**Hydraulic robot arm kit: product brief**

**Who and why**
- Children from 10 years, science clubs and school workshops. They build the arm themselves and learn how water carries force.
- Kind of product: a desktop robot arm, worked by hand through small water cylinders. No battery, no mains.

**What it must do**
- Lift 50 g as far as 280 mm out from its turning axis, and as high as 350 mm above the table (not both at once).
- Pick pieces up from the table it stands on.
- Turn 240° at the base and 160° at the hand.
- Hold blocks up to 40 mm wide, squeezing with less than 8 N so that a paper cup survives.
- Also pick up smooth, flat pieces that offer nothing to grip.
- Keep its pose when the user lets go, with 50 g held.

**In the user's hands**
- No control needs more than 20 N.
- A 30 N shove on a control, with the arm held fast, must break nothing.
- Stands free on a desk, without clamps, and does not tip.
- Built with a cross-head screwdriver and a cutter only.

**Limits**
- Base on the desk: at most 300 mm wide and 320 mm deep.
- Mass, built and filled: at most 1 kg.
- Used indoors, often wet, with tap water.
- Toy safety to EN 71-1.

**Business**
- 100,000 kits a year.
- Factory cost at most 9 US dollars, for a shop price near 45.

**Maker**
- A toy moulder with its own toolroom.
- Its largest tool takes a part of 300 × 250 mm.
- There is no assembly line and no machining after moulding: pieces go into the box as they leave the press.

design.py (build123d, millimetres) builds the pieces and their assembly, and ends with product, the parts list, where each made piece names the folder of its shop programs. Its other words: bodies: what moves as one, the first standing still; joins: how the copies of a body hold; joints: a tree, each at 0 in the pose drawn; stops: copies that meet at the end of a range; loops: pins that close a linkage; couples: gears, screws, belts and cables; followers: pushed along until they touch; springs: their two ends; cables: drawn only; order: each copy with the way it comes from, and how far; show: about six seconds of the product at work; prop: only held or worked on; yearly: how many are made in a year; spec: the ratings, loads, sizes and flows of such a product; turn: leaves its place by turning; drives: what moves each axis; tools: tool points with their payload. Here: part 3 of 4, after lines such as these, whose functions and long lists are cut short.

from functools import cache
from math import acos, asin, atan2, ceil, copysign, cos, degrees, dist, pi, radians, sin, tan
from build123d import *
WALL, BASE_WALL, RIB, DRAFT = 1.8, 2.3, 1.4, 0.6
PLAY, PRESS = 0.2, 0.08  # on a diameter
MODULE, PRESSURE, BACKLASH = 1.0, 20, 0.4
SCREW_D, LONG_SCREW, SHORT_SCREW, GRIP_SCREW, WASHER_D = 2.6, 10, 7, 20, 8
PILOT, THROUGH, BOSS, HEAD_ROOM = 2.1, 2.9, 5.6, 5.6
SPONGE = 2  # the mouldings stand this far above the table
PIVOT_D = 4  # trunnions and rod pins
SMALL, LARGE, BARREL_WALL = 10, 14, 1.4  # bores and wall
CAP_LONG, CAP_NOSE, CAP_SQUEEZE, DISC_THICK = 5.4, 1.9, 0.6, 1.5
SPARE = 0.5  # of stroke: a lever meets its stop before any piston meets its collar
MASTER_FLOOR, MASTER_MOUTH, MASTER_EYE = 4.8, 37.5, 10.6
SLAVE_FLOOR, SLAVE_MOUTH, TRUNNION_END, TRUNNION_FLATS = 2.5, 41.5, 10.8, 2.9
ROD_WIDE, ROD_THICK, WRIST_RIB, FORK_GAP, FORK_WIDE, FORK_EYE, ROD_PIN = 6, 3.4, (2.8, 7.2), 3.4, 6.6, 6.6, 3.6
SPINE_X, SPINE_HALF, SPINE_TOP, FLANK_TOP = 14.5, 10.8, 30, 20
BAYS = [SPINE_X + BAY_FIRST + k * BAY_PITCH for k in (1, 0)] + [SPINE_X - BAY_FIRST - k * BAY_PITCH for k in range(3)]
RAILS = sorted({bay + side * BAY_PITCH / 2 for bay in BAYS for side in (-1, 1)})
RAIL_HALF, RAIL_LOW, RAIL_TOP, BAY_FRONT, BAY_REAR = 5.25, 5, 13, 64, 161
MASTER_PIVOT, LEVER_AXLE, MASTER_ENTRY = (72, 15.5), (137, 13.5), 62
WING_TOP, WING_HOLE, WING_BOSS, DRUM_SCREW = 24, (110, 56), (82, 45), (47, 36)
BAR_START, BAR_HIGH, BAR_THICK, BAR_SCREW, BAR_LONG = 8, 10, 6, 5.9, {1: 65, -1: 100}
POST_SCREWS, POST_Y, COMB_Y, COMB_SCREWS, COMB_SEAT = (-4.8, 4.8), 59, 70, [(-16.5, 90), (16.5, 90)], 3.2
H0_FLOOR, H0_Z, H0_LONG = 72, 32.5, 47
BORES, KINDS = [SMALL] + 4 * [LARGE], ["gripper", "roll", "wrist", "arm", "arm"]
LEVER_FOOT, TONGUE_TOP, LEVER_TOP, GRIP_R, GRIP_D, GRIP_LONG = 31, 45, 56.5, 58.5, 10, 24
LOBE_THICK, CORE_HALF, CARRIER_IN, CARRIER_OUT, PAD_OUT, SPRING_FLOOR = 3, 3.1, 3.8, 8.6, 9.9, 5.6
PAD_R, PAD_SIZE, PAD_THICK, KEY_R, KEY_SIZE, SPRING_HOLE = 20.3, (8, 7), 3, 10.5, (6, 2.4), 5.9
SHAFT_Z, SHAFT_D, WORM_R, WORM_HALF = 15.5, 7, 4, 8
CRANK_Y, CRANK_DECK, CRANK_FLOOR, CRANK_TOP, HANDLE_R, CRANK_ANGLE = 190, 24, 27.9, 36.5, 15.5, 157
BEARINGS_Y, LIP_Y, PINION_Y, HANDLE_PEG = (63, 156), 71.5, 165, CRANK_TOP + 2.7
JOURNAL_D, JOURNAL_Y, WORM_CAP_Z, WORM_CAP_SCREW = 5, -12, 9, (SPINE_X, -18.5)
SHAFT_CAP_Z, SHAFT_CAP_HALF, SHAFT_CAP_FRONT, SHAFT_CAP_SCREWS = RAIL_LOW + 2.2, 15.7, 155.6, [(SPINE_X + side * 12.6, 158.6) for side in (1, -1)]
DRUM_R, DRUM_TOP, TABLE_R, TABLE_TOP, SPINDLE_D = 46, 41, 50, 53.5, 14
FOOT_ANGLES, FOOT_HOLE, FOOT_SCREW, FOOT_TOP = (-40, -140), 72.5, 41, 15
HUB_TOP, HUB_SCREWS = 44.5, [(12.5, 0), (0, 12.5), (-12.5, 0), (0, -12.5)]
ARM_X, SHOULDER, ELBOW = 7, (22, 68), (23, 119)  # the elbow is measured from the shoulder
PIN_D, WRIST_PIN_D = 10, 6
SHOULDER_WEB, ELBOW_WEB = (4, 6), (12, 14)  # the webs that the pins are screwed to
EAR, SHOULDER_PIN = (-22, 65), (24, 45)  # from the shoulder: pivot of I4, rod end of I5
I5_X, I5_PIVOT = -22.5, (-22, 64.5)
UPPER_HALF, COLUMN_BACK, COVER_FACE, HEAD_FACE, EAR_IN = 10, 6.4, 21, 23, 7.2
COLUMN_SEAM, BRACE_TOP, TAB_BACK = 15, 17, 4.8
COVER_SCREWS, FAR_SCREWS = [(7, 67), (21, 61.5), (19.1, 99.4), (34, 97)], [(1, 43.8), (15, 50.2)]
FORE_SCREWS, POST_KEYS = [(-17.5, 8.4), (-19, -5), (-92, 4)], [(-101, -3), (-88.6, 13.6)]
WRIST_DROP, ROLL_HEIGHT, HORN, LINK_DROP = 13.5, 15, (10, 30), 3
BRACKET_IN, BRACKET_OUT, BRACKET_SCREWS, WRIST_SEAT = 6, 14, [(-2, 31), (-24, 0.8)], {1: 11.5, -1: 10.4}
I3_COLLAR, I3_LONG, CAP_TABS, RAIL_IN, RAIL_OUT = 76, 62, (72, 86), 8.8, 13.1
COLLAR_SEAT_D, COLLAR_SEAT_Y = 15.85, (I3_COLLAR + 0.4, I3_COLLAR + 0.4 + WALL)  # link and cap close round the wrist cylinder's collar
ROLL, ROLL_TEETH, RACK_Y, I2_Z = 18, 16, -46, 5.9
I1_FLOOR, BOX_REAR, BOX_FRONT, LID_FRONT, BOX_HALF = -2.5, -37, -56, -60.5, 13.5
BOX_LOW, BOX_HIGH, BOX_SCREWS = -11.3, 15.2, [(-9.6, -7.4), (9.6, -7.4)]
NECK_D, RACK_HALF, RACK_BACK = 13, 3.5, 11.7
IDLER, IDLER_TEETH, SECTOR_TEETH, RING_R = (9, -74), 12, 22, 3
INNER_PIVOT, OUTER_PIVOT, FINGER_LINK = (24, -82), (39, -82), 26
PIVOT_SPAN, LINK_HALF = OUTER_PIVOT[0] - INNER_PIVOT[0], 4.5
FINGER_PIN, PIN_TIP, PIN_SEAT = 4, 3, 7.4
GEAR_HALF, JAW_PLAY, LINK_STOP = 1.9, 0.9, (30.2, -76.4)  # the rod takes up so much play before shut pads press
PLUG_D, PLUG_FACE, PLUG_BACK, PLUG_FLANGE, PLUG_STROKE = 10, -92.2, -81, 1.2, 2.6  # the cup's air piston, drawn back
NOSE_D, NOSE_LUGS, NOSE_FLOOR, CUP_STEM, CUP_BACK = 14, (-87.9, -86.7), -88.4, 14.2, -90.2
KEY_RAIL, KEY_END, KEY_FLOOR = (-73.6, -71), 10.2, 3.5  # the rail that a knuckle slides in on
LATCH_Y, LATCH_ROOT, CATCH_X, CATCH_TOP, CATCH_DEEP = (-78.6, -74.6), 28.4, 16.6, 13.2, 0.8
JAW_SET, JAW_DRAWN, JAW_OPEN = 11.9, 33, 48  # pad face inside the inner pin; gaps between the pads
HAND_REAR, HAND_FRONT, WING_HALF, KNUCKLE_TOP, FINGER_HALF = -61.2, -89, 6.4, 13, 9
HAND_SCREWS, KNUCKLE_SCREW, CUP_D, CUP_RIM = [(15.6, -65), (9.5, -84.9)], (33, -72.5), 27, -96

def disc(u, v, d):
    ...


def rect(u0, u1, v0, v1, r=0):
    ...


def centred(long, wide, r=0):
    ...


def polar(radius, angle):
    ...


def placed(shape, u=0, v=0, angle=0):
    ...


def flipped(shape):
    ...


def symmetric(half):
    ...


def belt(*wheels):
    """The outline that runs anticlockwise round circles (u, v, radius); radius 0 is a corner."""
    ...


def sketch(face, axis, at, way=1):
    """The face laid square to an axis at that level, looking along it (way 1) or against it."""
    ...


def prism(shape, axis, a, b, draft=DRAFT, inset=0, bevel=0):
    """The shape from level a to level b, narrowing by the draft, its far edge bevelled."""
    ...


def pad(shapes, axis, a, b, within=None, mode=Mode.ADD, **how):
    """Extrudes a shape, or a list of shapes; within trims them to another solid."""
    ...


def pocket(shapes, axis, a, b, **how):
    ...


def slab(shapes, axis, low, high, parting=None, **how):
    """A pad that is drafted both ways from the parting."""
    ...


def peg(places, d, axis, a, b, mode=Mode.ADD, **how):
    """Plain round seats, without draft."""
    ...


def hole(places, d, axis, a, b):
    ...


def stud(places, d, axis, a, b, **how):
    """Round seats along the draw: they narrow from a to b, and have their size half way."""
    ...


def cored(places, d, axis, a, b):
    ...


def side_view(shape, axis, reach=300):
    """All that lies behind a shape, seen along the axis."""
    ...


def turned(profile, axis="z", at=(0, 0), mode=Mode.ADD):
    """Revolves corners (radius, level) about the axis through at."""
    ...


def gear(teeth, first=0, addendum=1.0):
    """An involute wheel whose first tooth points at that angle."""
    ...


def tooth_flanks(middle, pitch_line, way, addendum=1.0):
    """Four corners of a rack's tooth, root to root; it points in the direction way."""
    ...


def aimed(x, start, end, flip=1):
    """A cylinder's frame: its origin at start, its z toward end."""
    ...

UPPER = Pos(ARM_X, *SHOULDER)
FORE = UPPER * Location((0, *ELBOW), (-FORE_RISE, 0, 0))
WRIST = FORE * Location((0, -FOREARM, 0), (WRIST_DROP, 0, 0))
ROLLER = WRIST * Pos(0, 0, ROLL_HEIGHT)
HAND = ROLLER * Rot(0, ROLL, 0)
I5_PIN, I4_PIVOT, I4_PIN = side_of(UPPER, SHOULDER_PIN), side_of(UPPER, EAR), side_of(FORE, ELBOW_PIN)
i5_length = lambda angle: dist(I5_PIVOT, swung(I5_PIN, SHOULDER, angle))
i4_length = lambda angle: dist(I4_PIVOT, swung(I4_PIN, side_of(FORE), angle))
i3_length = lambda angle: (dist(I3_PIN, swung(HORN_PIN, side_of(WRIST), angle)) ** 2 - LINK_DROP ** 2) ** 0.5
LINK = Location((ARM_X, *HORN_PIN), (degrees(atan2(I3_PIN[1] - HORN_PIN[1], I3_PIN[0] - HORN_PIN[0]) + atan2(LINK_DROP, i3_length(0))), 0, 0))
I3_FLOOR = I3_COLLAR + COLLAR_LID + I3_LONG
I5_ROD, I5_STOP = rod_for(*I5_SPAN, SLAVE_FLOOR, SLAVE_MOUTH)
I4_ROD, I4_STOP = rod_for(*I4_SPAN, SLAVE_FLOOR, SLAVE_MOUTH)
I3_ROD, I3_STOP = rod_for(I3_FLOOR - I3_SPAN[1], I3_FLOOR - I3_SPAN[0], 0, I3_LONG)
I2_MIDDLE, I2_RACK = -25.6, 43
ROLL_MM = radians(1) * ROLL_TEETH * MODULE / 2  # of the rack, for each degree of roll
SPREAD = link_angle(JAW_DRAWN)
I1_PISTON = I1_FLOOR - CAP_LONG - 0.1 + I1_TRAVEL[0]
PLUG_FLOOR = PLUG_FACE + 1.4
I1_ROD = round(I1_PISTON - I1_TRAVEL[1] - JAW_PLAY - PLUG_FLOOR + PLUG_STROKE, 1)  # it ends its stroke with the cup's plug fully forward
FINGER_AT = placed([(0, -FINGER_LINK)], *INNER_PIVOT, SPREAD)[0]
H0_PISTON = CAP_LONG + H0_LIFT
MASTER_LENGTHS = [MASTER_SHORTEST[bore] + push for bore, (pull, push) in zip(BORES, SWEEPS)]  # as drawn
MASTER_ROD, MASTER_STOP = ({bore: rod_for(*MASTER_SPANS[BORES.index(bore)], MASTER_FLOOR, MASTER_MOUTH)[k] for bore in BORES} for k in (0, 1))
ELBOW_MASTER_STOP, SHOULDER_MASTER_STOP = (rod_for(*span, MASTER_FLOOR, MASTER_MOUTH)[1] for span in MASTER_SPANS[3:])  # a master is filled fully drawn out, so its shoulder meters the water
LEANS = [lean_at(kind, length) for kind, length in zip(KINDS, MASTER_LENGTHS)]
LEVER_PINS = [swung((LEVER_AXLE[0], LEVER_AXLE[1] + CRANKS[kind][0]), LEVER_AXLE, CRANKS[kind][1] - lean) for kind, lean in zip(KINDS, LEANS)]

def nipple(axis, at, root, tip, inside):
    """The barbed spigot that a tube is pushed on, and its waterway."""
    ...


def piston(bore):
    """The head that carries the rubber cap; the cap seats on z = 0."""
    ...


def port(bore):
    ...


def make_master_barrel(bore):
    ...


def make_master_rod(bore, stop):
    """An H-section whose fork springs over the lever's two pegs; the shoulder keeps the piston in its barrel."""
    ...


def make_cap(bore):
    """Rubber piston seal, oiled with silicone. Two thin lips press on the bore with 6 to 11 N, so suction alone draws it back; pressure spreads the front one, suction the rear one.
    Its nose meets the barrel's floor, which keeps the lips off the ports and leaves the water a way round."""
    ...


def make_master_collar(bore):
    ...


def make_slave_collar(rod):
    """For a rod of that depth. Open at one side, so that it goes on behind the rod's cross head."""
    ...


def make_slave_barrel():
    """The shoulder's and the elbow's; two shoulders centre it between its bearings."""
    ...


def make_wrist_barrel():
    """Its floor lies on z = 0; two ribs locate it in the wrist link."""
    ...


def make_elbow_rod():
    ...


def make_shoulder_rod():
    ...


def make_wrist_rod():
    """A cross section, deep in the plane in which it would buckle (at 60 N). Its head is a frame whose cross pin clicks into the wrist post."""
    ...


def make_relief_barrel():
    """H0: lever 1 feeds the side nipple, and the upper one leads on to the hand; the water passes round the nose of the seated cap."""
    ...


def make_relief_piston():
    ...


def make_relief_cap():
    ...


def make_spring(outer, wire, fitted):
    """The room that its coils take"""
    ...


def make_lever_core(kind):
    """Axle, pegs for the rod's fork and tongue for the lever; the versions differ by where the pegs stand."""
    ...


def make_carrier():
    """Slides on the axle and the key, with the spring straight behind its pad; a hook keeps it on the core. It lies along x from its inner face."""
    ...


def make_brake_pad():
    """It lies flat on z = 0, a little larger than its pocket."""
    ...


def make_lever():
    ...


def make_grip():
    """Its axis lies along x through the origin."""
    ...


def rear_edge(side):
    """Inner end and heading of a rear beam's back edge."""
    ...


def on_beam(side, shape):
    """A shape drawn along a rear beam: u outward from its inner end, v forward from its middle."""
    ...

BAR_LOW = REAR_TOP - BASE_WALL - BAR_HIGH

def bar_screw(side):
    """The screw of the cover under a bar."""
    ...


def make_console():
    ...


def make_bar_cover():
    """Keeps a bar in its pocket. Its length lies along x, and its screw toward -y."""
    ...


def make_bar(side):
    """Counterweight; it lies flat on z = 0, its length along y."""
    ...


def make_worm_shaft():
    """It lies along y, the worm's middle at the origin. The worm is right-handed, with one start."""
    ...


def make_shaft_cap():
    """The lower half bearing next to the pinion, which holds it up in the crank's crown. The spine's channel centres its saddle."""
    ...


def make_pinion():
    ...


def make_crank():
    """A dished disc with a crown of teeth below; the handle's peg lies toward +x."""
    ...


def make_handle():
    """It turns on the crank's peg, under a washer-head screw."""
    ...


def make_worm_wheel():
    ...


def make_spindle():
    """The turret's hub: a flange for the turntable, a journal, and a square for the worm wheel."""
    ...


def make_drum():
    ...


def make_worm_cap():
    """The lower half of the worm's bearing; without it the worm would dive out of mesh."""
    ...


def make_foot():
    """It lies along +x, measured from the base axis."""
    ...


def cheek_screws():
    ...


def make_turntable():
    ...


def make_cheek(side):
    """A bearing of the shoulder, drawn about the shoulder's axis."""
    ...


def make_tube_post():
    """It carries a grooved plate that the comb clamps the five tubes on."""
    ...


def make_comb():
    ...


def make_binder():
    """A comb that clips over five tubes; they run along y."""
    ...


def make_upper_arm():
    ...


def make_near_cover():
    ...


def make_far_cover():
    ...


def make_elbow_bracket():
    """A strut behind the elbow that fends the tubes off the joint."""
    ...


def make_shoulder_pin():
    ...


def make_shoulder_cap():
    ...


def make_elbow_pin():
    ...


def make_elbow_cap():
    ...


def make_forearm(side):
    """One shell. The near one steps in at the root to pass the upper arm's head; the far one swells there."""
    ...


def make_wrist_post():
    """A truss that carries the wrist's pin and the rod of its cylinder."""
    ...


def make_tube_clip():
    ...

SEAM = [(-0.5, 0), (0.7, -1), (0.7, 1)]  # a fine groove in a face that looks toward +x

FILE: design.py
LINK_WINDOWS = [rect(y - 2, y + 2, -4.2, -1.4) for y in CAP_TABS]


@cache
def make_wrist_link():
    with BuildPart() as part:
        crank = side_view([(0, 5.5), (22, 5.5), (55, -6.5), (110, -6.5), (110, 1.5), (56, 1.5), (25, 12.6, 8), (0, 12.6)], "x")
        pad(symmetric([(10, 9), (RAIL_OUT, 12), (RAIL_OUT, 100), (11.5, 103.5)]), "z", -7, 13, within=crank)
        pocket(symmetric([(6.6, 23), (RAIL_IN, 34), (RAIL_IN, 105)]), "z", 14, -7, inset=-0.2)
        nose = side_view(belt((0, 0, 4.6), (5, 1.6, 0), (10, 5.5, 0), (14, 5.5, 0), (14, 12.6, 0), (6, 7.6, 5)), "x")
        slab(rect(-5.7, 5.7, -6, 13), "z", -6, 14, parting=0, within=nose)
        hollow = [(0.8, 13), (11.4, 13), (11.4, 27.5), (9, 27.5), (8, 21), (0.8, 21)]
        pocket([hollow, flipped(hollow)], "z", 2, 10.2)
        pocket(rect(-3.9, 3.9, -2.4, 11), "z", -5, 11, within=side_view([(-4, -6), (12, -6), (12, 10.6), (5, 10.4), (-2.4, 2.4)], "x"))
        for side in (1, -1):
            pad(disc(0, 0, PIVOT_D), "x", side * 5, side * 10, draft=0, bevel=0.4)
        # Saddles for the barrel; its keys lie between the first two
        key = I3_FLOOR - I3_LONG + 15
        slab([rect(-RAIL_IN - 1, RAIL_IN + 1, y, y + WALL) for y in (key - WALL - 0.05, key + 4.05, 101.4)], "z", -11.2, -1.5, parting=-6.5)
        hole([(0, -LINK_DROP)], SMALL + 2 * BARREL_WALL + 0.05, "y", 85, 105)
        pocket(rect(-6.43, 6.43, 85, 105), "z", -LINK_DROP, 0, draft=0)
        # A saddle under the collar takes the rod's side load and keeps the cylinder in line with the link
        slab(rect(1 - RAIL_OUT, RAIL_OUT - 1, *COLLAR_SEAT_Y), "z", -LINK_DROP - COLLAR_SEAT_D / 2 - WALL, -5, parting=-6.5)
        hole([(0, -LINK_DROP)], COLLAR_SEAT_D, "y", *COLLAR_SEAT_Y)
        pocket(LINK_WINDOWS, "x", -15, 15, draft=0)
        seam = placed(SEAM, RAIL_OUT, CAP_TABS[1] - 4)
        pocket([seam, flipped(seam)], "z", 2, -7)
    return part.part


@cache
def make_link_cap():
    """Clicks into the link's windows and holds the barrel down."""
    arch = lambda drop: side_view([(-14, 0), (14, 0), (13, 3.4 - drop), (0, 10 - drop, 16), (-13, 3.4 - drop)], "y") & side_view([(62, -1), (110, -1), (110, 12), (88, 12 - drop), (62, 3.4 - drop)], "x")
    with BuildPart() as part:
        plan = symmetric([(10, 66), (12.8, 68), (12.8, 91), (9, 103)])
        pad(plan, "z", 1.55, 9, within=arch(0))
        pocket(symmetric([(10.8, 64), (10.8, 90.5), (7.4, 101.4)]), "z", 1.5, 9, within=arch(1.7))
        pad(rect(-10, 10, 93.5, 95.3), "z", 7, 1.55, within=arch(0.5))
        pad([disc(x, 79, 2) for x in (-6.4, 6.4)], "z", 6, 8, bevel=0.4)
        hole([(0, -LINK_DROP)], SMALL + 2 * BARREL_WALL + 0.05, "y", 90, 105)
        pad(rect(-11.5, 11.5, *COLLAR_SEAT_Y), "z", 7, 1.55, within=arch(0.5))  # bears on the collar between the tabs
        hole([(0, -LINK_DROP)], COLLAR_SEAT_D, "y", *COLLAR_SEAT_Y)
        tab = [(RAIL_IN - 1.3, 4.8), (RAIL_IN - 1.2, -3.8), (RAIL_IN - 0.15, -3.8), (RAIL_IN - 0.15, 4.4)]
        barb = [(RAIL_IN - 0.5, -3.7), (RAIL_IN - 0.15, -3.7), (RAIL_IN + 0.45, -2), (RAIL_IN + 0.45, -1.45), (RAIL_IN - 0.5, -1.45)]
        for y in CAP_TABS:
            for shape, half in ((tab, 3.4), (flipped(tab), 3.4), (barb, 1.6), (flipped(barb), 1.6)):
                pad(rect(-11, 11, y - half, y + half), "z", 5, -4, within=side_view(shape, "y"))
            window = rect(RAIL_IN - 0.26, RAIL_IN + 1.4, y - 2.7, y + 2.7)
            pocket([window, flipped(window)], "z", 9, -1.45)
    return part.part


# ---------------------------------------------------------------- Wrist, drawn about the wrist's pin
COVER_TAB, HOUSING_KEY = rect(-10.6, -7, 33.4, 35), (-55, -39)


@cache
def make_bracket(side):
    """One half: horn for the link, hub for the pin, and a beam that holds the housing's rail."""
    x = lambda v: side * v
    horn = belt((0, 0, 8), (*HORN, 7.5), (0.6, 24.5, 0), (0.6, 8.5, 0))
    top = ROLL_HEIGHT + BOX_LOW - 0.1
    beam = [(-7, -5.2), (-7, 6.2), (-33, 6.2), (-36, top), (-59.5, top), (-59.5, -1.8), (-38, -4)]
    with BuildPart() as part:
        pad(horn, "x", x(BRACKET_IN), x(BRACKET_OUT), bevel=0.9)
        pad(beam, "x", 0, x(BRACKET_OUT - 1), bevel=1.4)
        pad(rect(-9, -2, -5.1, 6.1), "x", x(BRACKET_IN), x(BRACKET_OUT - 1.2))
        pad(disc(0, 0, 16.4), "x", x(BRACKET_IN), x(BRACKET_OUT + 1), bevel=0.7)
        pad([(-12, 31.6), (-6, 26.4), (2, 25), (7, 36.6), (-12, 36.6)], "x", x(BRACKET_IN), x(10.4))
        pad(disc(*BRACKET_SCREWS[0], 8.6), "x", 0, x(12))
        pocket(beam, "x", 0, x(BRACKET_OUT - 2.9), inset=1.6)
        pocket([(2.4, 9), (8.4, 5.6), (13.6, 22.6), (2.4, 22.6)], "x", x(BRACKET_IN), x(BRACKET_OUT - WALL))
        add(prism(disc(*HORN, 11.8), "x", x(BRACKET_IN), x(BRACKET_OUT - WALL)) - prism(disc(*HORN, 7.6), "x", x(BRACKET_OUT), x(BRACKET_IN - 1)), mode=Mode.SUBTRACT)
        add(prism(disc(0, 0, 12.8), "x", x(BRACKET_IN), x(WRIST_SEAT[side] - 1.8)) - prism(disc(0, 0, 9.4), "x", x(BRACKET_OUT), x(BRACKET_IN - 1)), mode=Mode.SUBTRACT)
        pad(disc(*BRACKET_SCREWS[1], 8), "x", x(BRACKET_OUT - 2), 0)
        pocket(rect(HOUSING_KEY[0] - 0.1, HOUSING_KEY[1] + 0.1, 1, 5), "x", 0, x(2.1))
        pocket(COVER_TAB, "x", x(BRACKET_IN), x(8.8), inset=-0.1)
        cored([HORN], PIVOT_D + PLAY, "x", x(BRACKET_IN), x(11.5))
        pocket(disc(0, 0, 12.4), "x", x(BRACKET_OUT + 1), x(WRIST_SEAT[side]))
        if side > 0:
            cored([(0, 0)], WRIST_PIN_D + PLAY + 0.1, "x", WRIST_SEAT[side], BRACKET_IN - 1)
            pocket([disc(*at, HEAD_ROOM) for at in BRACKET_SCREWS], "x", 14, 2.4, inset=-0.1)
            hole(BRACKET_SCREWS, THROUGH, "x", 0, 3)
        else:
            hole([(0, 0)], WRIST_PIN_D + PLAY + 0.05, "x", 0, -WRIST_SEAT[side] + 1.8)
            hole([(0, 0)], THROUGH, "x", 0, -16)
            cored([HORN], 3.6, "x", -BRACKET_OUT, -11.5)
            cored(BRACKET_SCREWS, PILOT, "x", 0, -8.6)
            pocket([disc(*at, 4.6) for at in BRACKET_SCREWS], "x", -14, -9.8)
    return part.part


@cache
def make_wrist_pin():
    end, seat = 1.8 - WRIST_SEAT[-1], WRIST_SEAT[1]
    with BuildPart() as part:
        r = WRIST_PIN_D / 2
        turned([(PILOT / 2, end), (r - 0.5, end), (r, end + 0.5), (r, seat), (5.7, seat + 0.1), (5.65, seat + 3.2, 1.2), (0, seat + 3.6), (0, seat + 1), (PILOT / 2, seat + 1)], "x")
    return part.part


@cache
def make_wrist_cover():
    ridge = lambda drop: side_view([(-60, 20), (0, 20), (0, 37.4 - drop), (-21, 37.8 - drop, 20), (-60, 32.6 - drop)], "x")
    crown = lambda drop: side_view(symmetric([(17, 15), (17, 31 - drop), (10, 39.5 - drop)]), "y")
    plan = symmetric([(12, -12.4), (15.2, -17), (14.8, -36), (12.6, -55, 1.5)])
    with BuildPart() as part:
        pad(plan, "z", 22, 39, within=ridge(0) & crown(0))
        pocket(plan, "z", 22, 39, inset=WALL, within=ridge(1.9) & crown(2.4))
        pocket([(-60, 20), (-60, 30.4), (-36.6, 30.4), (-35, 26.6), (-28, 26.6), (-25, 22.6), (-17, 22.6), (-11, 27), (-11, 20)], "x", -20, 20, draft=0)
        flap = [(12, -54), (13.8, -54, 0.6), (14.8, -45, 0.6), (13, -45)]
        pad([flap, flipped(flap)], "z", 30.4, 32.4, bevel=0.5)
        pocket(rect(-9.2, 9.2, -15, -11), "z", 21, 30)
        pad(rect(-5.7, 5.7, -14, -6.9), "z", COVER_TAB[0][1], 36.8)
        pad(rect(-8.6, 8.6, COVER_TAB[0][0], COVER_TAB[1][0]), "z", COVER_TAB[0][1], COVER_TAB[2][1])
        pocket(rect(-4.2, 4.2, -52.4, -31), "z", 39, 29)
        pocket(rect(-4.2, 4.2, -32, -23), "z", 39, 35, within=side_view([(-33, 35.3), (-23, 37.6), (-23, 40), (-33, 40)], "x"))
    return part.part


# These are drawn about the roll axis, which is y.
I2_FLOOR = I2_MIDDLE - 90 * ROLL_MM - CAP_LONG - 0.1


@cache
def make_wrist_housing():
    """The barrels of I1 and I2 and the box of the roll gear, as one moulding."""
    r = LARGE / 2 + BARREL_WALL
    box = rect(-BOX_HALF, BOX_HALF, BOX_LOW, BOX_HIGH, 1.5)
    with BuildPart() as part:
        slab(box, "y", BOX_FRONT, BOX_REAR, parting=RACK_Y)
        turned([(0, I1_FLOOR + 1.7), (r - 0.2, I1_FLOOR + 1.5, 0.8), (r + 0.2, BOX_REAR - 1), (0, BOX_REAR - 1)], "y")
        turned([(0, I2_FLOOR - 1.7), (r, I2_FLOOR - 1.4, 0.8), (r, 1 - BOX_HALF), (0, 1 - BOX_HALF)], "x", (RACK_Y, I2_Z))
        rail = [(2, BOX_LOW + 1), (2, BOX_LOW - 1.8), (4.5, BOX_LOW - 1.8), (4.5, BOX_LOW - 3.2)]
        slab(symmetric(rail), "y", *HOUSING_KEY, parting=RACK_Y)
        pocket(box, "y", BOX_FRONT, BOX_REAR - 1.5, inset=1.6)
        pad([disc(*at, 5.4) for at in BOX_SCREWS], "y", BOX_REAR - 1, BOX_FRONT)
        hole([(0, 0)], LARGE, "y", BOX_REAR - 2, I1_FLOOR)
        hole([(RACK_Y, I2_Z)], LARGE, "x", I2_FLOOR, -10)
        for axis, at, mouth, way in (("y", (0, 0), BOX_REAR - 1.5, 1), ("x", (RACK_Y, I2_Z), 1.7 - BOX_HALF, -1)):  # lead-ins for the seals' lips
            turned([(0, mouth - way * 0.3), (LARGE / 2 + 0.42, mouth - way * 0.3), (LARGE / 2 + 0.4, mouth + way * 0.15), (LARGE / 2, mouth + way * 1.1), (0, mouth + way * 1.1)], axis, at, Mode.SUBTRACT)
        pocket(rect(10, BOX_HALF + 1, I2_Z - 7.7, BOX_HIGH - 1.6), "y", BOX_FRONT, BOX_REAR - 1.5)  # the roll piston goes in here
        nipple("x", (I1_FLOOR - 0.9, 0), LARGE / 2 + 0.5, port(LARGE) + 4, LARGE / 2 - 1)
        nipple("y", (I2_FLOOR + 0.9, I2_Z), RACK_Y + LARGE / 2 + 0.5, RACK_Y + port(LARGE), RACK_Y + LARGE / 2 - 1)
        cored(BOX_SCREWS, PILOT, "y", BOX_FRONT, BOX_REAR - 2)
    return part.part


@cache
def make_wrist_lid():
    """The hand's bearing; it also closes the box's side and backs the rack."""
    with BuildPart() as part:
        box = rect(-BOX_HALF, BOX_HALF, BOX_LOW, BOX_HIGH, 1.5)
        pad(box, "y", BOX_FRONT, LID_FRONT, inset=0.1, bevel=0.9)
        pad(disc(0, 0, NECK_D + 4), "y", BOX_FRONT - 1, -50.7)
        pad(disc(0, 0, NECK_D + 1.6), "y", -51, -50.2)  # the grip's thrust rubs on this narrow land
        pad(rect(BOX_HALF - 1.8, BOX_HALF - 0.05, I2_Z - 7.6, BOX_HIGH - 1.7), "y", BOX_FRONT - 1, RACK_Y + 7.3)
        pad(rect(-8, 9, RACK_BACK + 0.1, BOX_HIGH - 1.8), "y", BOX_FRONT - 1, RACK_Y + 3)
        pocket(rect(10, 15, 6.7, RACK_BACK + 0.3), "y", RACK_Y + 8, RACK_Y - RACK_HALF - 0.2)
        pocket([rect(-11.4, -1, 9.6, 13.2), rect(1, 11.4, 9.6, 13.2)], "y", LID_FRONT, BOX_FRONT - 1.8)
        pocket(disc(0, 0, NECK_D + PLAY), "y", -50, LID_FRONT)
        cored(BOX_SCREWS, HEAD_ROOM - 0.4, "y", LID_FRONT, BOX_FRONT - 1.8)
        hole(BOX_SCREWS, THROUGH, "y", LID_FRONT, BOX_FRONT)
    return part.part


@cache
def make_roll_rack():
    """The rod of I2. It lies along z with its teeth toward -y."""
    pitch_line, back = ROLL_TEETH * MODULE / 2 - I2_Z, RACK_BACK - I2_Z
    teeth = [(v, u) for k in range(-5, 5) for u, v in tooth_flanks(-I2_MIDDLE + (k + 0.5) * pi * MODULE, pitch_line, -1, 0.9)]
    stop = BOX_HALF - 1.6 - I2_MIDDLE - 90 * ROLL_MM - SPARE
    with BuildPart() as part:
        piston(LARGE)
        slab([(back, 1), (0.6, 1), (0.6, 6.5), *teeth, (pitch_line + 1.25, I2_RACK - 1.5), (pitch_line + 1.6, I2_RACK), (back, I2_RACK, 1)], "x", -RACK_HALF, RACK_HALF, draft=0)
        bore = prism(disc(0, 0, LARGE - 0.4), "z", stop - 4, stop + 1, draft=0)
        pad(rect(pitch_line + 1.3, back, stop - 3, stop), "x", 1 - RACK_HALF, -RACK_HALF - 1.4, draft=0, within=bore)  # ends the stroke, and still enters the barrel
    return part.part


NECK_SLOT = rect(HAND_REAR - 2, HAND_REAR, 5.4, 8)


@cache
def make_roll_pinion():
    """Pinion and hollow neck; two slots key it in the hand."""
    with BuildPart() as part:
        extrude(sketch(gear(ROLL_TEETH, 90), "y", -50), 8)
        pad(disc(0, 0, NECK_D), "y", -50, HAND_REAR - 4.4, bevel=0.5)
        cored([(0, 0)], 8.5, "y", -42, HAND_REAR - 4.4)
        pocket([NECK_SLOT, [(u, -v) for u, v, _ in NECK_SLOT]], "x", -8, 8, draft=0)
    return part.part


@cache
def make_gripper_rod():
    """The rod of I1. Its rack is a row of rings, so that the hand can roll about it."""
    mesh = I1_PISTON - IDLER[1]
    rings = [(r, z) for k in range(-4, 2) for z, r in tooth_flanks(mesh + (k + 0.5) * pi * MODULE, RING_R, 1, 0.75)]
    with BuildPart() as part:
        piston(LARGE)
        turned([(0, 1), (1.75, 1), *rings, (1.75, I1_ROD - 0.4), (1.35, I1_ROD), (0, I1_ROD)])
        pad([rect(-4, 4, -0.8, 0.8), rect(-0.8, 0.8, -4, 4)], "z", 1, rings[0][1] - 0.6, draft=0)
    return part.part


# ---------------------------------------------------------------- Hand, drawn about the roll axis
HAND_KEY, NOSE_LUG, CUP_LUG = rect(KEY_END, 19.8, *KEY_RAIL), rect(-2, 2, *NOSE_LUGS), rect(-2, 2, CUP_BACK - 1.3, CUP_BACK - 0.1)
NOSE_BACK, SPRING_ROOM = -86, 11.9


def hand_screws(side):
    """The two screws whose heads lie on this shell's side."""
    return [(side * HAND_SCREWS[0][0], HAND_SCREWS[0][1]), (side * HAND_SCREWS[1][0], HAND_SCREWS[1][1])]


@cache
def make_hand_shell():
    """Both halves are the same moulding."""
    plan = symmetric([(20, HAND_REAR, 1.5), (19.7, -84), (16, HAND_FRONT, 1)])
    hump = symmetric([(9, HAND_REAR - 0.02), (9.8, -72), (9.8, HAND_FRONT + 0.02)])
    with BuildPart() as part:
        pad(plan, "z", 0, WING_HALF)
        pad(hump, "z", 0, 12.6, inset=0.02, bevel=2.6)
        pad([rect(11, 19.6, -67.4, HAND_REAR - 0.3, 1.5), rect(-19.6, -11, -67.4, HAND_REAR - 0.3, 1.5)], "z", 4, 11, bevel=0.8)
        pad([rect(8, 15.6, -88.8, -80.8), rect(-12.4, -8, -88.8, -80.8)], "z", 4, 10.4, bevel=0.6)
        pad([rect(-0.8, 0.8, -87, -64), *(rect(-6.6, 6.6, y, y + RIB) for y in (-69, -78))], "z", 12, 13.5)
        # Room for the gears and the rod
        pocket(symmetric([(11.4, HAND_REAR - 1.9), (11.4, -66.8), (15, -69), (22, -69), (22, -90), (12.4, -90), (11.8, -82.2), (5.4, -81.8), (5.4, -84)]), "z", 0, GEAR_HALF + 0.3, draft=0)
        pocket(rect(-6.9, 6.9, -69.5, HAND_REAR - 1.9), "z", 0, 10.6)
        pocket(rect(-5.6, 5.6, PLUG_BACK + RIB, -69), "z", 0, 10.6)
        peg([IDLER, (-IDLER[0], IDLER[1])], PIVOT_D, "z", 3, 0.1)
        add(prism(disc(0, 0, NECK_D - 0.1), "y", HAND_REAR + 1, HAND_REAR - 3, draft=0) & side_view(rect(-9, 9, -1, NECK_SLOT[0][1] + 0.05), "y"), mode=Mode.SUBTRACT)
        # The plug's flange moves between two walls; the front one ends the rod's stroke too
        pocket(rect(-SPRING_ROOM / 2, SPRING_ROOM / 2, PLUG_BACK - PLUG_FLANGE - PLUG_STROKE, PLUG_BACK), "z", 0, 10.6, inset=-0.08)
        hole([(0, 0)], 8.2, "y", PLUG_BACK + 2, PLUG_BACK - 1)
        hole([(0, 0)], SPRING_ROOM, "y", PLUG_BACK - 2, NOSE_BACK)
        hole([(0, 0)], NOSE_D, "y", HAND_FRONT, NOSE_BACK + 0.05)
        pocket(NOSE_LUG, "z", 0, NOSE_D / 2 + 1.4, inset=-0.12)
        # For each finger, a groove that its knuckle slides into and a post that its tab hooks over
        groove = [(KEY_END, KEY_RAIL[0]), (19, KEY_RAIL[0]), (21, KEY_RAIL[0] - 0.6), (21, KEY_RAIL[1] + 0.6), (19, KEY_RAIL[1]), (KEY_END, KEY_RAIL[1])]
        post = [(CATCH_X - 1, 0), (CATCH_X - 1, CATCH_TOP), (CATCH_X + 1.4, CATCH_TOP), (CATCH_X + 3, CATCH_TOP - 1.2), (CATCH_X + 3, 0)]
        for turn in (list, flipped):
            pocket(turn(groove), "z", WING_HALF, KEY_FLOOR - 0.1, inset=-0.06)
            pad(turn(rect(CATCH_X, CATCH_X + 2.8, LATCH_Y[0] - 0.8, LATCH_Y[1] + 0.6)), "z", WING_HALF - 1, CATCH_TOP + 1, within=side_view(turn(post), "y"))
        pocket([disc(*at, HEAD_ROOM - 0.3) for at in hand_screws(1)], "z", 14, 2.6, inset=-0.1)
        hole(hand_screws(1), THROUGH, "z", 0, 3)
        cored(hand_screws(-1), PILOT, "z", 0, 8.6)
    return part.part


@cache
def make_idler():
    with BuildPart() as part:
        extrude(sketch(gear(IDLER_TEETH, 0, 0.9), "z", -GEAR_HALF), 2 * GEAR_HALF)
        hole([(0, 0)], PIVOT_D + PLAY, "z", -2, 2)
    return part.part


def finger_link(eye_d):
    slab(disc(0, 0, eye_d), "z", 0.3 - WING_HALF, WING_HALF - 0.3)
    slab(disc(0, -FINGER_LINK, 7), "z", -LINK_HALF, LINK_HALF)
    for side in (1, -1):
        cored([(0, 0)], PIVOT_D + PLAY, "z", side * WING_HALF, 0)
        cored([(0, -FINGER_LINK)], FINGER_PIN + PLAY, "z", side * LINK_HALF, 0)


@cache
def make_inner_link():
    """It points to -y from its pivot; the sector meshes with the idler."""
    toward = degrees(atan2(IDLER[1] - INNER_PIVOT[1], IDLER[0] - INNER_PIVOT[0]))
    pitch = 360 / IDLER_TEETH
    gap = toward - (round((toward - 180) / pitch) * pitch - (toward - 180)) * IDLER_TEETH / SECTOR_TEETH - SPREAD
    step = 360 / SECTOR_TEETH
    with BuildPart() as part:
        extrude(sketch(gear(SECTOR_TEETH, gap + step / 2, 0.85), "z", -GEAR_HALF), 2 * GEAR_HALF)
        add(side_view([(0, 0), *(polar(20, gap + k * step) for k in (-2, 0, 2, 4))], "z"), mode=Mode.INTERSECT)
        slab(rect(-1.9, 1.9, -FINGER_LINK, 0), "z", -LINK_HALF, LINK_HALF)
        # This tail meets the knuckle's peg when the finger is fully open, which times the sector for clipping on
        slab(belt((0, 0, 2), (*polar(7.4, -2.4), 1.2)), "z", 0.5 - LINK_HALF, LINK_HALF - 0.5)
        finger_link(7.6)
    return part.part


@cache
def make_outer_link():
    with BuildPart() as part:
        slab(rect(-3.6, 3.6, -16.5, 0), "z", 0.6 - WING_HALF, WING_HALF - 0.6)
        slab(disc(0, -15.6, 7.6), "z", 0.5 - WING_HALF, WING_HALF - 0.5)
        slab(rect(-1.9, 1.9, -FINGER_LINK, -16), "z", -LINK_HALF, LINK_HALF)
        for side in (1, -1):
            pocket([disc(0, -15.6, 4.8), rect(-2.2, 2.2, -11.6, -4.8)], "z", side * WING_HALF, side * 0.8)
        finger_link(8.4)
    return part.part

@cache
def make_knuckle(side):
    """Upper (1) or lower (-1) plate that carries the links of one finger. The pair slides on to the hand on two rails and clicks home;
    with its tabs lifted the whole finger pulls off, and leaves the cup free."""
    z = lambda v: side * v
    slot = (LATCH_Y[0] - 1, LATCH_Y[1] + 1)
    rim = [(KEY_END, -68), (36.8, -68, 6), (44.6, -78, 6), (44, -88.4, 6), (16, -89.6, 2.6)]
    inner = [(16, slot[0]), (LATCH_ROOT, slot[0]), (LATCH_ROOT, slot[1]), (KEY_END, slot[1])]
    hook, under = CATCH_TOP - CATCH_DEEP, KNUCKLE_TOP - WALL
    tab = [(LATCH_ROOT + 1, under), (LATCH_ROOT - 1, under), (20.4, 13.4), (CATCH_X - 0.05, 13.7), (CATCH_X - 0.05, hook), (CATCH_X - 0.8, hook), (12.6, 14), (KEY_END, 14.2), (KEY_END, 15.2), (KEY_END + 0.8, 16),
           (20.6, 15.2), (LATCH_ROOT - 0.6, KNUCKLE_TOP), (LATCH_ROOT + 1, KNUCKLE_TOP)]
    with BuildPart() as part:
        pad([*rim, (16, -78), (KEY_END, -76)], "z", z(WING_HALF), z(KNUCKLE_TOP), bevel=1.9)
        pocket(rim + inner, "z", z(WING_HALF), z(KNUCKLE_TOP - 2.2), inset=WALL)
        pocket(rect(KEY_END - 1, LATCH_ROOT, *slot), "z", z(WING_HALF), z(KNUCKLE_TOP))
        pad(rect(KEY_END + 0.2, LATCH_ROOT + 1, *LATCH_Y), "z", z(under - 0.2), z(17), within=side_view([(u, z(v)) for u, v in tab], "y"))
        pad(HAND_KEY, "z", z(WING_HALF), z(KEY_FLOOR), bevel=0.3)
        pad(rect(KEY_END + 1, 20.4, KEY_RAIL[0] + 1, KEY_RAIL[1] + 0.2), "z", z(KNUCKLE_TOP - 2), z(WING_HALF))
        pad([disc(*INNER_PIVOT, 4.4), disc(*OUTER_PIVOT, 4.4)], "z", z(KNUCKLE_TOP - 1.6), z(WING_HALF))
        stud([INNER_PIVOT, OUTER_PIVOT], PIVOT_D, "z", z(WING_HALF), z(0.6), bevel=0.4)
        pad(disc(*KNUCKLE_SCREW, 8), "z", z(KNUCKLE_TOP - 1.6), 0)
        stud([LINK_STOP], 2.6, "z", z(KNUCKLE_TOP - 1.6), z(0.6))
        slits = [rect(LATCH_ROOT - 1.6, LATCH_ROOT - 0.4, y, y + 2) for y in (slot[0] - 1.8, slot[1] - 0.2)] + [rect(LATCH_ROOT + 2.2, LATCH_ROOT + 3.4, slot[0] - 0.6, LATCH_Y[1] - 1.4)]
        pocket(slits, "z", z(KNUCKLE_TOP), z(KNUCKLE_TOP - 0.7))
        pocket(placed(SEAM, 44.4, -81), "z", z(KNUCKLE_TOP), z(WING_HALF))
        if side < 0:
            pocket(disc(*KNUCKLE_SCREW, HEAD_ROOM), "z", -KNUCKLE_TOP, -2.4, inset=-0.05)
            hole([KNUCKLE_SCREW], THROUGH, "z", 0, -3)
        else:
            cored([KNUCKLE_SCREW], PILOT, "z", 0, KNUCKLE_TOP - 2.2)
    return part.part


FINGER_FLUTES = {-7.9: [rect(-35, -29, -6, 6), rect(-42.4, -36.3, -5.5, 5.5)], 3.2: [rect(-27.7, -19, -6.5, 6.5)]}


def finger_slot():
    """The room for the two links; the outer boss stays closed round it."""
    plan = [(-6.5, 9), (-6.5, -5.9), (8.5, -5.9), (11, -3.8), (PIVOT_SPAN + 3.7, -3.8, 3.6), (PIVOT_SPAN + 3.8, 2), (PIVOT_SPAN + 8, 9)]
    return prism(rect(-6, 24, -LINK_HALF - 0.3, LINK_HALF + 0.3), "y", 8, -6.5) & side_view(plan, "z")


@cache
def make_finger():
    """Drawn from its inner pin; the sponge sticks on its -x face."""
    face, eye = SPONGE - JAW_SET, (1.6, -16)
    plan = belt((face, -2.5, 0), (face, -45.5, 0), (-2, -46.2, 0), (2.4, -43, 0), (5.4, -21, 0), (8, -13, 0), (11, -7.4, 0), (11.6, -5.2, 0), (PIVOT_SPAN, 0, 5.2), (9, 4.2, 0), (-2.5, 4.6, 0))
    cells = [[(-7.9, -7.4), (-1.6, -7.4), (0.2, -13.2), (-1.2, -14.6), (-7.9, -11.6)], [(-0.1, -7.4), (8.2, -7.4), (4.2, -13.6), (1.6, -13)],
             [(-7.9, -13), (-1.4, -16), (-0.6, -18), (-7.9, -21.2)], [(-7.9, -22.6), (0.4, -19), (1.6, -19.4), (1.4, -27.2), (-7.9, -27.2)]]
    with BuildPart() as part:
        slab(plan, "z", -FINGER_HALF, FINGER_HALF, bevel=0.7)
        add([side_view([(-14, side * FINGER_HALF), (-47, side * 6.8), (-47, side * 10), (-14, side * 10)], "x") for side in (1, -1)], mode=Mode.SUBTRACT)
        for side in (1, -1):
            pocket(cells, "z", side * FINGER_HALF, side * 0.9)
            pocket(disc(*eye, 3.2), "z", side * FINGER_HALF, side * 0.9)
            cored([(0, 0), (PIVOT_SPAN, 0)], (FINGER_PIN if side > 0 else PIN_TIP) + PLAY, "z", side * FINGER_HALF, side * LINK_HALF)
            cored([(0, 0), (PIVOT_SPAN, 0)], 5.5, "z", side * FINGER_HALF, side * PIN_SEAT)
        add(finger_slot(), mode=Mode.SUBTRACT)
        for floor, flutes in FINGER_FLUTES.items():
            pocket(flutes, "x", 8, floor)
    return part.part


@cache
def make_finger_pin():
    """Headed, with a split tip whose barbs spring out under the finger."""
    r, ledge = PIN_TIP / 2, -PIN_SEAT - 0.2
    with BuildPart() as part:
        turned([(0, -FINGER_HALF), (r - 0.1, -FINGER_HALF), (r, ledge), (r, -LINK_HALF), (FINGER_PIN / 2, 0.5 - LINK_HALF), (FINGER_PIN / 2, PIN_SEAT), (2.6, PIN_SEAT), (2.6, FINGER_HALF - 0.1, 0.4), (0, FINGER_HALF)])
        barb = [(1, ledge), (r + 0.48, ledge), (r + 0.48, ledge - 0.3), (r - 0.15, 0.05 - FINGER_HALF), (1, 0.05 - FINGER_HALF)]
        pad([barb, flipped(barb)], "x", -0.6, 0.6, draft=0)
        pocket(rect(-0.5, 0.5, -FINGER_HALF - 1, -1, 0.4), "x", -3, 3, draft=0)
    return part.part


@cache
def make_cup_seat():
    """It guides the plug and seats its spring; two lugs lock it between the hand's shells."""
    r, guide = NOSE_D / 2 - 0.05, PLUG_D / 2 + 0.15
    with BuildPart() as part:
        turned([(SPRING_ROOM / 2, NOSE_BACK), (r, NOSE_BACK), (r, HAND_FRONT - 0.05), (9.4, HAND_FRONT - 0.1), (9.4, CUP_BACK - 3.1), (8.9, CUP_BACK - 3.1), (CUP_STEM / 2 + 0.3, CUP_BACK - 2.5), (CUP_STEM / 2, CUP_BACK - 2.1), (CUP_STEM / 2, CUP_BACK),
                (guide, CUP_BACK), (guide, NOSE_FLOOR), (SPRING_ROOM / 2, NOSE_FLOOR)], "y")
        for side in (1, -1):
            pad(NOSE_LUG, "z", side * (r - 0.6), side * (r + 1.25))
            pocket(CUP_LUG, "z", side * 10, side * (CUP_STEM / 2 - 0.5), inset=-0.1)
    return part.part


@cache
def make_cup():
    """Two lugs click into the seat's windows. The lip round the plug points to the rear, so the outside air presses it shut."""
    r, stem, bore = CUP_D / 2, CUP_STEM / 2, PLUG_D / 2
    lip = [(bore + 0.15, CUP_BACK - 2), (bore - 0.2, CUP_BACK - 0.3), (bore + 0.3, CUP_BACK - 0.2), (bore + 0.65, CUP_BACK - 1.7), (stem - 0.85, CUP_BACK - 1.7), (stem - 0.75, CUP_BACK)]
    with BuildPart() as part:
        turned([*lip, (stem, CUP_BACK), (stem, CUP_BACK - 2.1), (stem + 0.3, CUP_BACK - 2.5), (8.9, CUP_BACK - 3.1), (9.4, CUP_BACK - 3.1), (r, CUP_RIM + 0.7), (r, CUP_RIM), (9, CUP_RIM + 1.6), (bore + 0.2, CUP_RIM + 3)], "y")
        ramp = turned([(stem - 0.4, CUP_BACK), (stem - 0.1, CUP_BACK), (stem + 0.6, CUP_BACK - 0.9), (stem + 0.6, CUP_BACK - 1.3), (stem - 0.4, CUP_BACK - 1.3)], "y", mode=Mode.PRIVATE)
        pad(CUP_LUG, "z", -10, 10, draft=0, within=ramp)
    return part.part


@cache
def make_cup_plug():
    """The cup's air piston. Lever 1 forward, the gripper's rod pushes it out and the cup is set on the work; lever 1 back, its spring draws 0.2 cm3
    of air out of the cup, which then holds 5 N; forward again lets go."""
    flange = PLUG_BACK - PLUG_FLANGE
    with BuildPart() as part:
        pad(centred(SPRING_ROOM - 0.3, 15.2, 2), "y", flange, PLUG_BACK)
        stud([(0, 0)], PLUG_D, "y", flange, PLUG_FACE, bevel=0.4)
        pocket(disc(0, 0, 7.9), "y", PLUG_BACK, PLUG_FLOOR)
    return part.part


# ---------------------------------------------------------------- Sponge, screws, the cube
SPONGES = {"finger": (42, 14), "square": (13.5, 13.5), "oblong": (27, 12)}


@cache
def make_sponge(kind):
    with BuildPart() as part:
        pad(centred(*SPONGES[kind], 0.5), "z", 0, SPONGE, draft=0)
    return part.part


@cache
def make_screw(long, washer=0):
    """A pan-head tapping screw; its head bears on z = 0."""
    r = SCREW_D / 2
    with BuildPart() as part:
        rim = [(washer / 2, 0), (washer / 2, 0.5), (2.4, 0.5)] if washer else [(2.45, 0)]
        turned([(0, -long), (0.25, -long), (r, 2.08 - long), (r, 0), *rim, (2.4, 1.25), (1.65, 2.16), (0, 2.16)])
        pocket([rect(-1.3, 1.3, -0.3, 0.3), rect(-0.3, 0.3, -1.3, 1.3)], "z", 2.16, 0.9, draft=0)
    return part.part


@cache
def make_cube():
    with BuildPart() as part:
        Box(JAW_DRAWN + 0.4, 30, 30)
        fillet(part.edges(), 0.6)
    return part.part


# ---------------------------------------------------------------- Where the pieces sit
X, Y, Z = Vector(1, 0, 0), Vector(0, 1, 0), Vector(0, 0, 1)
WORLD = Location()
LEVERS = [Location((bay, *LEVER_AXLE), (-lean, 0, 0)) for bay, lean in zip(BAYS, LEANS)]
MASTERS = [aimed(bay, MASTER_PIVOT, pin, -1) for bay, pin in zip(BAYS, LEVER_PINS)]
PISTONS = [frame * Pos(0, 0, length - MASTER_ROD[bore]) for frame, length, bore in zip(MASTERS, MASTER_LENGTHS, BORES)]
H0 = aimed(SPINE_X, (H0_FLOOR, H0_Z), (BAY_REAR, H0_Z), -1)
I5, I4 = aimed(I5_X, I5_PIVOT, I5_PIN), aimed(ARM_X, I4_PIVOT, I4_PIN)
I3 = LINK * Location((0, I3_FLOOR, -LINK_DROP), (90, 0, 0))
I5_DISC, I4_DISC, I3_DISC = I5 * Pos(0, 0, i5_length(0) - I5_ROD), I4 * Pos(0, 0, i4_length(0) - I4_ROD), I3 * Pos(0, 0, I3_FLOOR - i3_length(0) - I3_ROD)
I2_DISC = ROLLER * Location(Plane((I2_MIDDLE + ROLL * ROLL_MM, RACK_Y, I2_Z), x_dir=Y, z_dir=X))
I1_DISC = ROLLER * Location((0, I1_PISTON, 0), (90, 0, 0))
SHAFT, CRANK = Pos(SPINE_X, 0, SHAFT_Z), Location((SPINE_X, CRANK_Y, 0), (0, 0, CRANK_ANGLE))
SIDES = [HAND, HAND * Rot(0, 180, 0)]
FINGERS = [side * Pos(*FINGER_AT) for side in SIDES]
BINDERS = [Location((10, 118, 159), (20, 0, 0)), Location((10, 112, 204), (5, 0, 0))]
SPRING_SEAT = DISC_THICK + 0.1
BRAKE_FITTED, RELIEF_FITTED, RETURN_FITTED = 2 * SPRING_FLOOR, H0_LONG - H0_PISTON - SPRING_SEAT, round(I1_PISTON - SPRING_SEAT - RACK_Y - 4, 1)
SPRINGS = {  # outside, wire, fitted length
    "brake": (5.4, 0.7, BRAKE_FITTED), "relief": (9.2, 0.7, RELIEF_FITTED), "return": (10.6, 0.7, RETURN_FITTED), "cup": (11.6, 0.6, round(PLUG_BACK - PLUG_FLANGE - NOSE_FLOOR, 1))}
COILS = {"brake": (6, 14.5), "relief": (14, 62), "return": (10, 43), "cup": (2.5, 11)}  # active coils, free length: they press with 14, 6 to 13, 3 to 5.5 and 2 to 3 N
CUBE_Y = -140


def facing(frame, at, way):
    """A screw's place: its head bears at that point and faces that way."""
    return frame * Location(Plane(at, z_dir=way))


def under_bar(side):
    """The middle of a rear beam's pocket, at its mouth."""
    return Location((*on_beam(side, [(BAR_START + BAR_LONG[side] / 2, 0)])[0], BAR_LOW), (0, 0, rear_edge(side)[2] + (0 if side > 0 else 180)))


ON_EDGE = Location(Plane((0, -BAR_THICK / 2, BAR_HIGH / 2), x_dir=Z, z_dir=Y))


if __name__ == "__main__":
    long_screw, short_screw = make_screw(LONG_SCREW), make_screw(SHORT_SCREW, WASHER_D)
    assembly = Compound(children=[
        # Console and drum
        WORLD * make_console(),  # Console-1
        under_bar(1) * ON_EDGE * make_bar(1),  # Short bar-1
        under_bar(-1) * ON_EDGE * make_bar(-1),  # Long bar-1
        *[under_bar(side) * make_bar_cover() for side in (1, -1)],  # Bar cover
        *[facing(WORLD, (*bar_screw(side), BAR_LOW - WALL), -Z) * short_screw for side in (1, -1)],  # Bar screw
        WORLD * make_drum(),  # Drum-1
        *[facing(WORLD, (side * DRUM_SCREW[0], DRUM_SCREW[1], 6.2), -Z) * long_screw for side in (1, -1)],  # Drum screw
        *[Rot(0, 0, angle) * make_foot() for angle in FOOT_ANGLES],  # Foot
        *[facing(WORLD, (*polar(FOOT_SCREW, angle), FOOT_TOP - BASE_WALL), -Z) * long_screw for angle in FOOT_ANGLES],  # Foot screw
        *[place * make_sponge("square") for place in [Rot(0, 0, angle) * Pos(FOOT_HOLE, 0) for angle in FOOT_ANGLES] + [Pos(side * WING_HOLE[0], WING_HOLE[1]) for side in (1, -1)]],  # Square sponge
        *[place * make_sponge("oblong") for place in [Location((side * 32, 10, 0), (0, 0, 90)) for side in (1, -1)] + [Pos(RAILS[-1] - 12.5, BAY_REAR + 6), Pos(RAILS[0] + 12.5, BAY_REAR + 6)]],  # Oblong sponge
        WORLD * make_tube_post(),  # Tube post-1
        *[facing(WORLD, (x, POST_Y, WING_TOP - WALL), -Z) * long_screw for x in POST_SCREWS],  # Post screw
        WORLD * make_comb(),  # Comb-1
        *[facing(WORLD, (x, COMB_Y + COMB_SEAT, z), Y) * long_screw for x, z in COMB_SCREWS],  # Comb screw
        *[place * make_binder() for place in BINDERS],  # Binder
        # Base drive
        SHAFT * make_worm_shaft(),  # Worm shaft-1
        WORLD * make_worm_cap(),  # Worm cap-1
        facing(WORLD, (*WORM_CAP_SCREW, WORM_CAP_Z - 2.2), -Z) * long_screw,  # Worm cap screw-1
        SHAFT * Pos(0, PINION_Y, 0) * make_pinion(),  # Pinion-1
        WORLD * make_shaft_cap(),  # Shaft cap-1
        *[facing(WORLD, (*at, RAIL_LOW), -Z) * long_screw for at in SHAFT_CAP_SCREWS],  # Shaft cap screw
        CRANK * make_crank(),  # Crank-1
        facing(CRANK, (0, 0, 33), Z) * short_screw,  # Crank screw-1
        CRANK * Pos(HANDLE_R, 0, CRANK_TOP + 0.1) * make_handle(),  # Handle-1
        facing(CRANK, (HANDLE_R, 0, HANDLE_PEG), Z) * short_screw,  # Handle screw-1
        WORLD * make_worm_wheel(),  # Worm wheel-1
        facing(WORLD, (0, 0, SHAFT_Z - 3), -Z) * short_screw,  # Wheel screw-1
        # Levers and master cylinders
        LEVERS[0] * make_lever_core("gripper"),  # Gripper lever core-1
        LEVERS[1] * make_lever_core("roll"),  # Roll lever core-1
        LEVERS[2] * make_lever_core("wrist"),  # Wrist lever core-1
        *[place * make_lever_core("arm") for place in LEVERS[3:]],  # Arm lever core
        *[place * make_lever() for place in LEVERS],  # Lever
        *[place * Pos(0, 0, GRIP_R) * make_grip() for place in LEVERS],  # Grip
        *[facing(place, (0, 0, LEVER_TOP + 2.5), Z) * make_screw(GRIP_SCREW) for place in LEVERS],  # Grip screw
        *[place * Rot(0, 0, turn) * Pos(CARRIER_IN, 0, 0) * make_carrier() for place in LEVERS for turn in (0, 180)],  # Carrier
        *[place * Location(Plane((side * (PAD_OUT - PAD_THICK), 0, PAD_R), x_dir=Y, z_dir=side * X)) * make_brake_pad() for place in LEVERS for side in (1, -1)],  # Brake pad
        *[facing(place, (-SPRING_FLOOR, 0, PAD_R), X) * make_spring(*SPRINGS["brake"]) for place in LEVERS],  # Brake spring
        MASTERS[0] * make_master_barrel(SMALL),  # Small master barrel-1
        MASTERS[0] * Pos(0, 0, MASTER_MOUTH) * make_master_collar(SMALL),  # Small master collar-1
        PISTONS[0] * make_master_rod(SMALL, MASTER_STOP[SMALL]),  # Small master rod-1
        *[place * make_master_barrel(LARGE) for place in MASTERS[1:]],  # Master barrel
        *[place * Pos(0, 0, MASTER_MOUTH) * make_master_collar(LARGE) for place in MASTERS[1:]],  # Master collar
        *[place * make_master_rod(LARGE, MASTER_STOP[LARGE]) for place in PISTONS[1:3]],  # Master rod
        PISTONS[3] * make_master_rod(LARGE, ELBOW_MASTER_STOP),  # Elbow master rod-1
        PISTONS[4] * make_master_rod(LARGE, SHOULDER_MASTER_STOP),  # Shoulder master rod-1
        *[place * make_cap(SMALL) for place in (PISTONS[0], H0 * Pos(0, 0, H0_PISTON), I3_DISC, I4_DISC, I5_DISC)],  # Small piston seal
        *[place * make_cap(LARGE) for place in (*PISTONS[1:], I1_DISC, I2_DISC)],  # Large piston seal
        H0 * make_relief_barrel(),  # Relief barrel-1
        H0 * Pos(0, 0, H0_PISTON) * make_relief_piston(),  # Relief piston-1
        H0 * Pos(0, 0, H0_PISTON + SPRING_SEAT) * make_spring(*SPRINGS["relief"]),  # Relief spring-1
        H0 * Pos(0, 0, H0_LONG) * make_relief_cap(),  # Relief cap-1
        # Turret
        WORLD * make_spindle(),  # Spindle-1
        *[facing(WORLD, (*at, HUB_TOP - 2.8), -Z) * long_screw for at in HUB_SCREWS],  # Hub screw
        WORLD * make_turntable(),  # Turntable-1
        UPPER * make_cheek(1),  # Near cheek-1
        UPPER * make_cheek(-1),  # Far cheek-1
        *[facing(WORLD, (*at, TABLE_TOP - WALL), -Z) * long_screw for at in cheek_screws()],  # Cheek screw
        *[place * make_slave_barrel() for place in (I4, I5)],  # Slave barrel
        I5_DISC * make_shoulder_rod(),  # Shoulder rod-1
        *[place * Pos(0, 0, SLAVE_MOUTH) * make_slave_collar(ROD_THICK) for place in (I4, I5)],  # Slave collar
        # Upper arm
        UPPER * make_upper_arm(),  # Upper arm-1
        UPPER * make_near_cover(),  # Near cover-1
        *[facing(UPPER, (seat, *at), -X) * long_screw for seat, at in zip(3 * [COLUMN_BACK] + [TAB_BACK], COVER_SCREWS)],  # Near cover screw
        UPPER * make_far_cover(),  # Far cover-1
        *[facing(UPPER, (WALL - UPPER_HALF, *at), X) * short_screw for at in FAR_SCREWS],  # Far cover screw
        facing(UPPER, (I5_X - ARM_X - 5.2, *SHOULDER_PIN), -X) * short_screw,  # Stud screw-1
        UPPER * make_elbow_bracket(),  # Elbow bracket-1
        UPPER * make_shoulder_pin(),  # Shoulder pin-1
        UPPER * make_shoulder_cap(),  # Shoulder cap-1
        facing(UPPER, (SHOULDER_WEB[0] - 2, 0, 0), -X) * long_screw,  # Shoulder screw-1
        UPPER * Pos(0, *ELBOW) * make_elbow_pin(),  # Elbow pin-1
        UPPER * Pos(0, *ELBOW) * make_elbow_cap(),  # Elbow cap-1
        facing(UPPER, (ELBOW_WEB[0] - 2, *ELBOW), -X) * long_screw,  # Elbow screw-1
        I4_DISC * make_elbow_rod(),  # Elbow rod-1
        # Forearm
        FORE * make_forearm(1),  # Near forearm shell-1
        FORE * make_forearm(-1),  # Far forearm shell-1
        *[facing(FORE, (2.4, *at), X) * long_screw for at in FORE_SCREWS],  # Forearm screw
        FORE * make_wrist_post(),  # Wrist post-1
        FORE * make_tube_clip(),  # Tube clip-1
        LINK * make_wrist_link(),  # Wrist link-1
        LINK * make_link_cap(),  # Link cap-1
        I3 * make_wrist_barrel(),  # Wrist barrel-1
        I3 * Pos(0, 0, I3_LONG) * make_slave_collar(WRIST_RIB[1]),  # Wrist collar-1
        I3_DISC * make_wrist_rod(),  # Wrist rod-1
        # Wrist
        WRIST * make_bracket(1),  # Near wrist bracket-1
        WRIST * make_bracket(-1),  # Far wrist bracket-1
        *[facing(WRIST, (2.4, *at), X) * long_screw for at in BRACKET_SCREWS],  # Bracket screw
        WRIST * make_wrist_pin(),  # Wrist pin-1
        facing(WRIST, (-WRIST_SEAT[-1], 0, 0), -X) * short_screw,  # Wrist pin screw-1
        WRIST * make_wrist_cover(),  # Wrist cover-1
        ROLLER * make_wrist_housing(),  # Wrist housing-1
        ROLLER * make_wrist_lid(),  # Wrist lid-1
        *[facing(ROLLER, (x, BOX_FRONT - 1.8, z), -Y) * long_screw for x, z in BOX_SCREWS],  # Lid screw
        I2_DISC * make_roll_rack(),  # Roll rack-1
        I1_DISC * make_gripper_rod(),  # Gripper rod-1
        I1_DISC * Pos(0, 0, SPRING_SEAT) * make_spring(*SPRINGS["return"]),  # Return spring-1
        # Hand
        HAND * make_roll_pinion(),  # Roll pinion-1
        *[side * make_hand_shell() for side in SIDES],  # Hand shell
        *[facing(side, (*at, 2.6), Z) * long_screw for side in SIDES for at in hand_screws(1)],  # Hand screw
        *[side * Pos(*IDLER) * make_idler() for side in SIDES],  # Idler
        *[side * Location((*INNER_PIVOT, 0), (0, 0, SPREAD)) * make_inner_link() for side in SIDES],  # Inner link
        *[side * Location((*OUTER_PIVOT, 0), (0, 0, SPREAD)) * make_outer_link() for side in SIDES],  # Outer link
        *[side * make_knuckle(1) for side in SIDES],  # Knuckle cover
        *[side * make_knuckle(-1) for side in SIDES],  # Knuckle plate
        *[facing(side, (*KNUCKLE_SCREW, -2.4), -Z) * long_screw for side in SIDES],  # Knuckle screw
        *[place * make_finger() for place in FINGERS],  # Finger
        *[place * Pos(x, 0, 0) * make_finger_pin() for place in FINGERS for x in (0, PIVOT_SPAN)],  # Finger pin
        *[place * Location(Plane((SPONGE - JAW_SET, -24, 0), x_dir=Y, z_dir=-X)) * make_sponge("finger") for place in FINGERS],  # Finger sponge
        HAND * make_cup_seat(),  # Cup seat-1
        HAND * make_cup(),  # Suction cup-1
        HAND * make_cup_plug(),  # Cup plug-1
        facing(HAND, (0, NOSE_FLOOR, 0), Y) * make_spring(*SPRINGS["cup"]),  # Cup spring-1
        HAND * Pos(0, CUBE_Y, 0) * make_cube(),  # Cube-1
    ])


# ---------------------------------------------------------------- Product
WHITE, GREY, DARK, ORANGE, BLUE = "#f0f0ee plastic", "#7b7e83 plastic", "#585b60 plastic", "#f0601a plastic", "#0a6cc8 translucent plastic"
ACETAL, FIVE, BOTH = "acetal (POM)", range(1, 6), (1, 2)


def point(frame, *at):
    return [round(v, 3) for v in (frame * Pos(*at)).position]
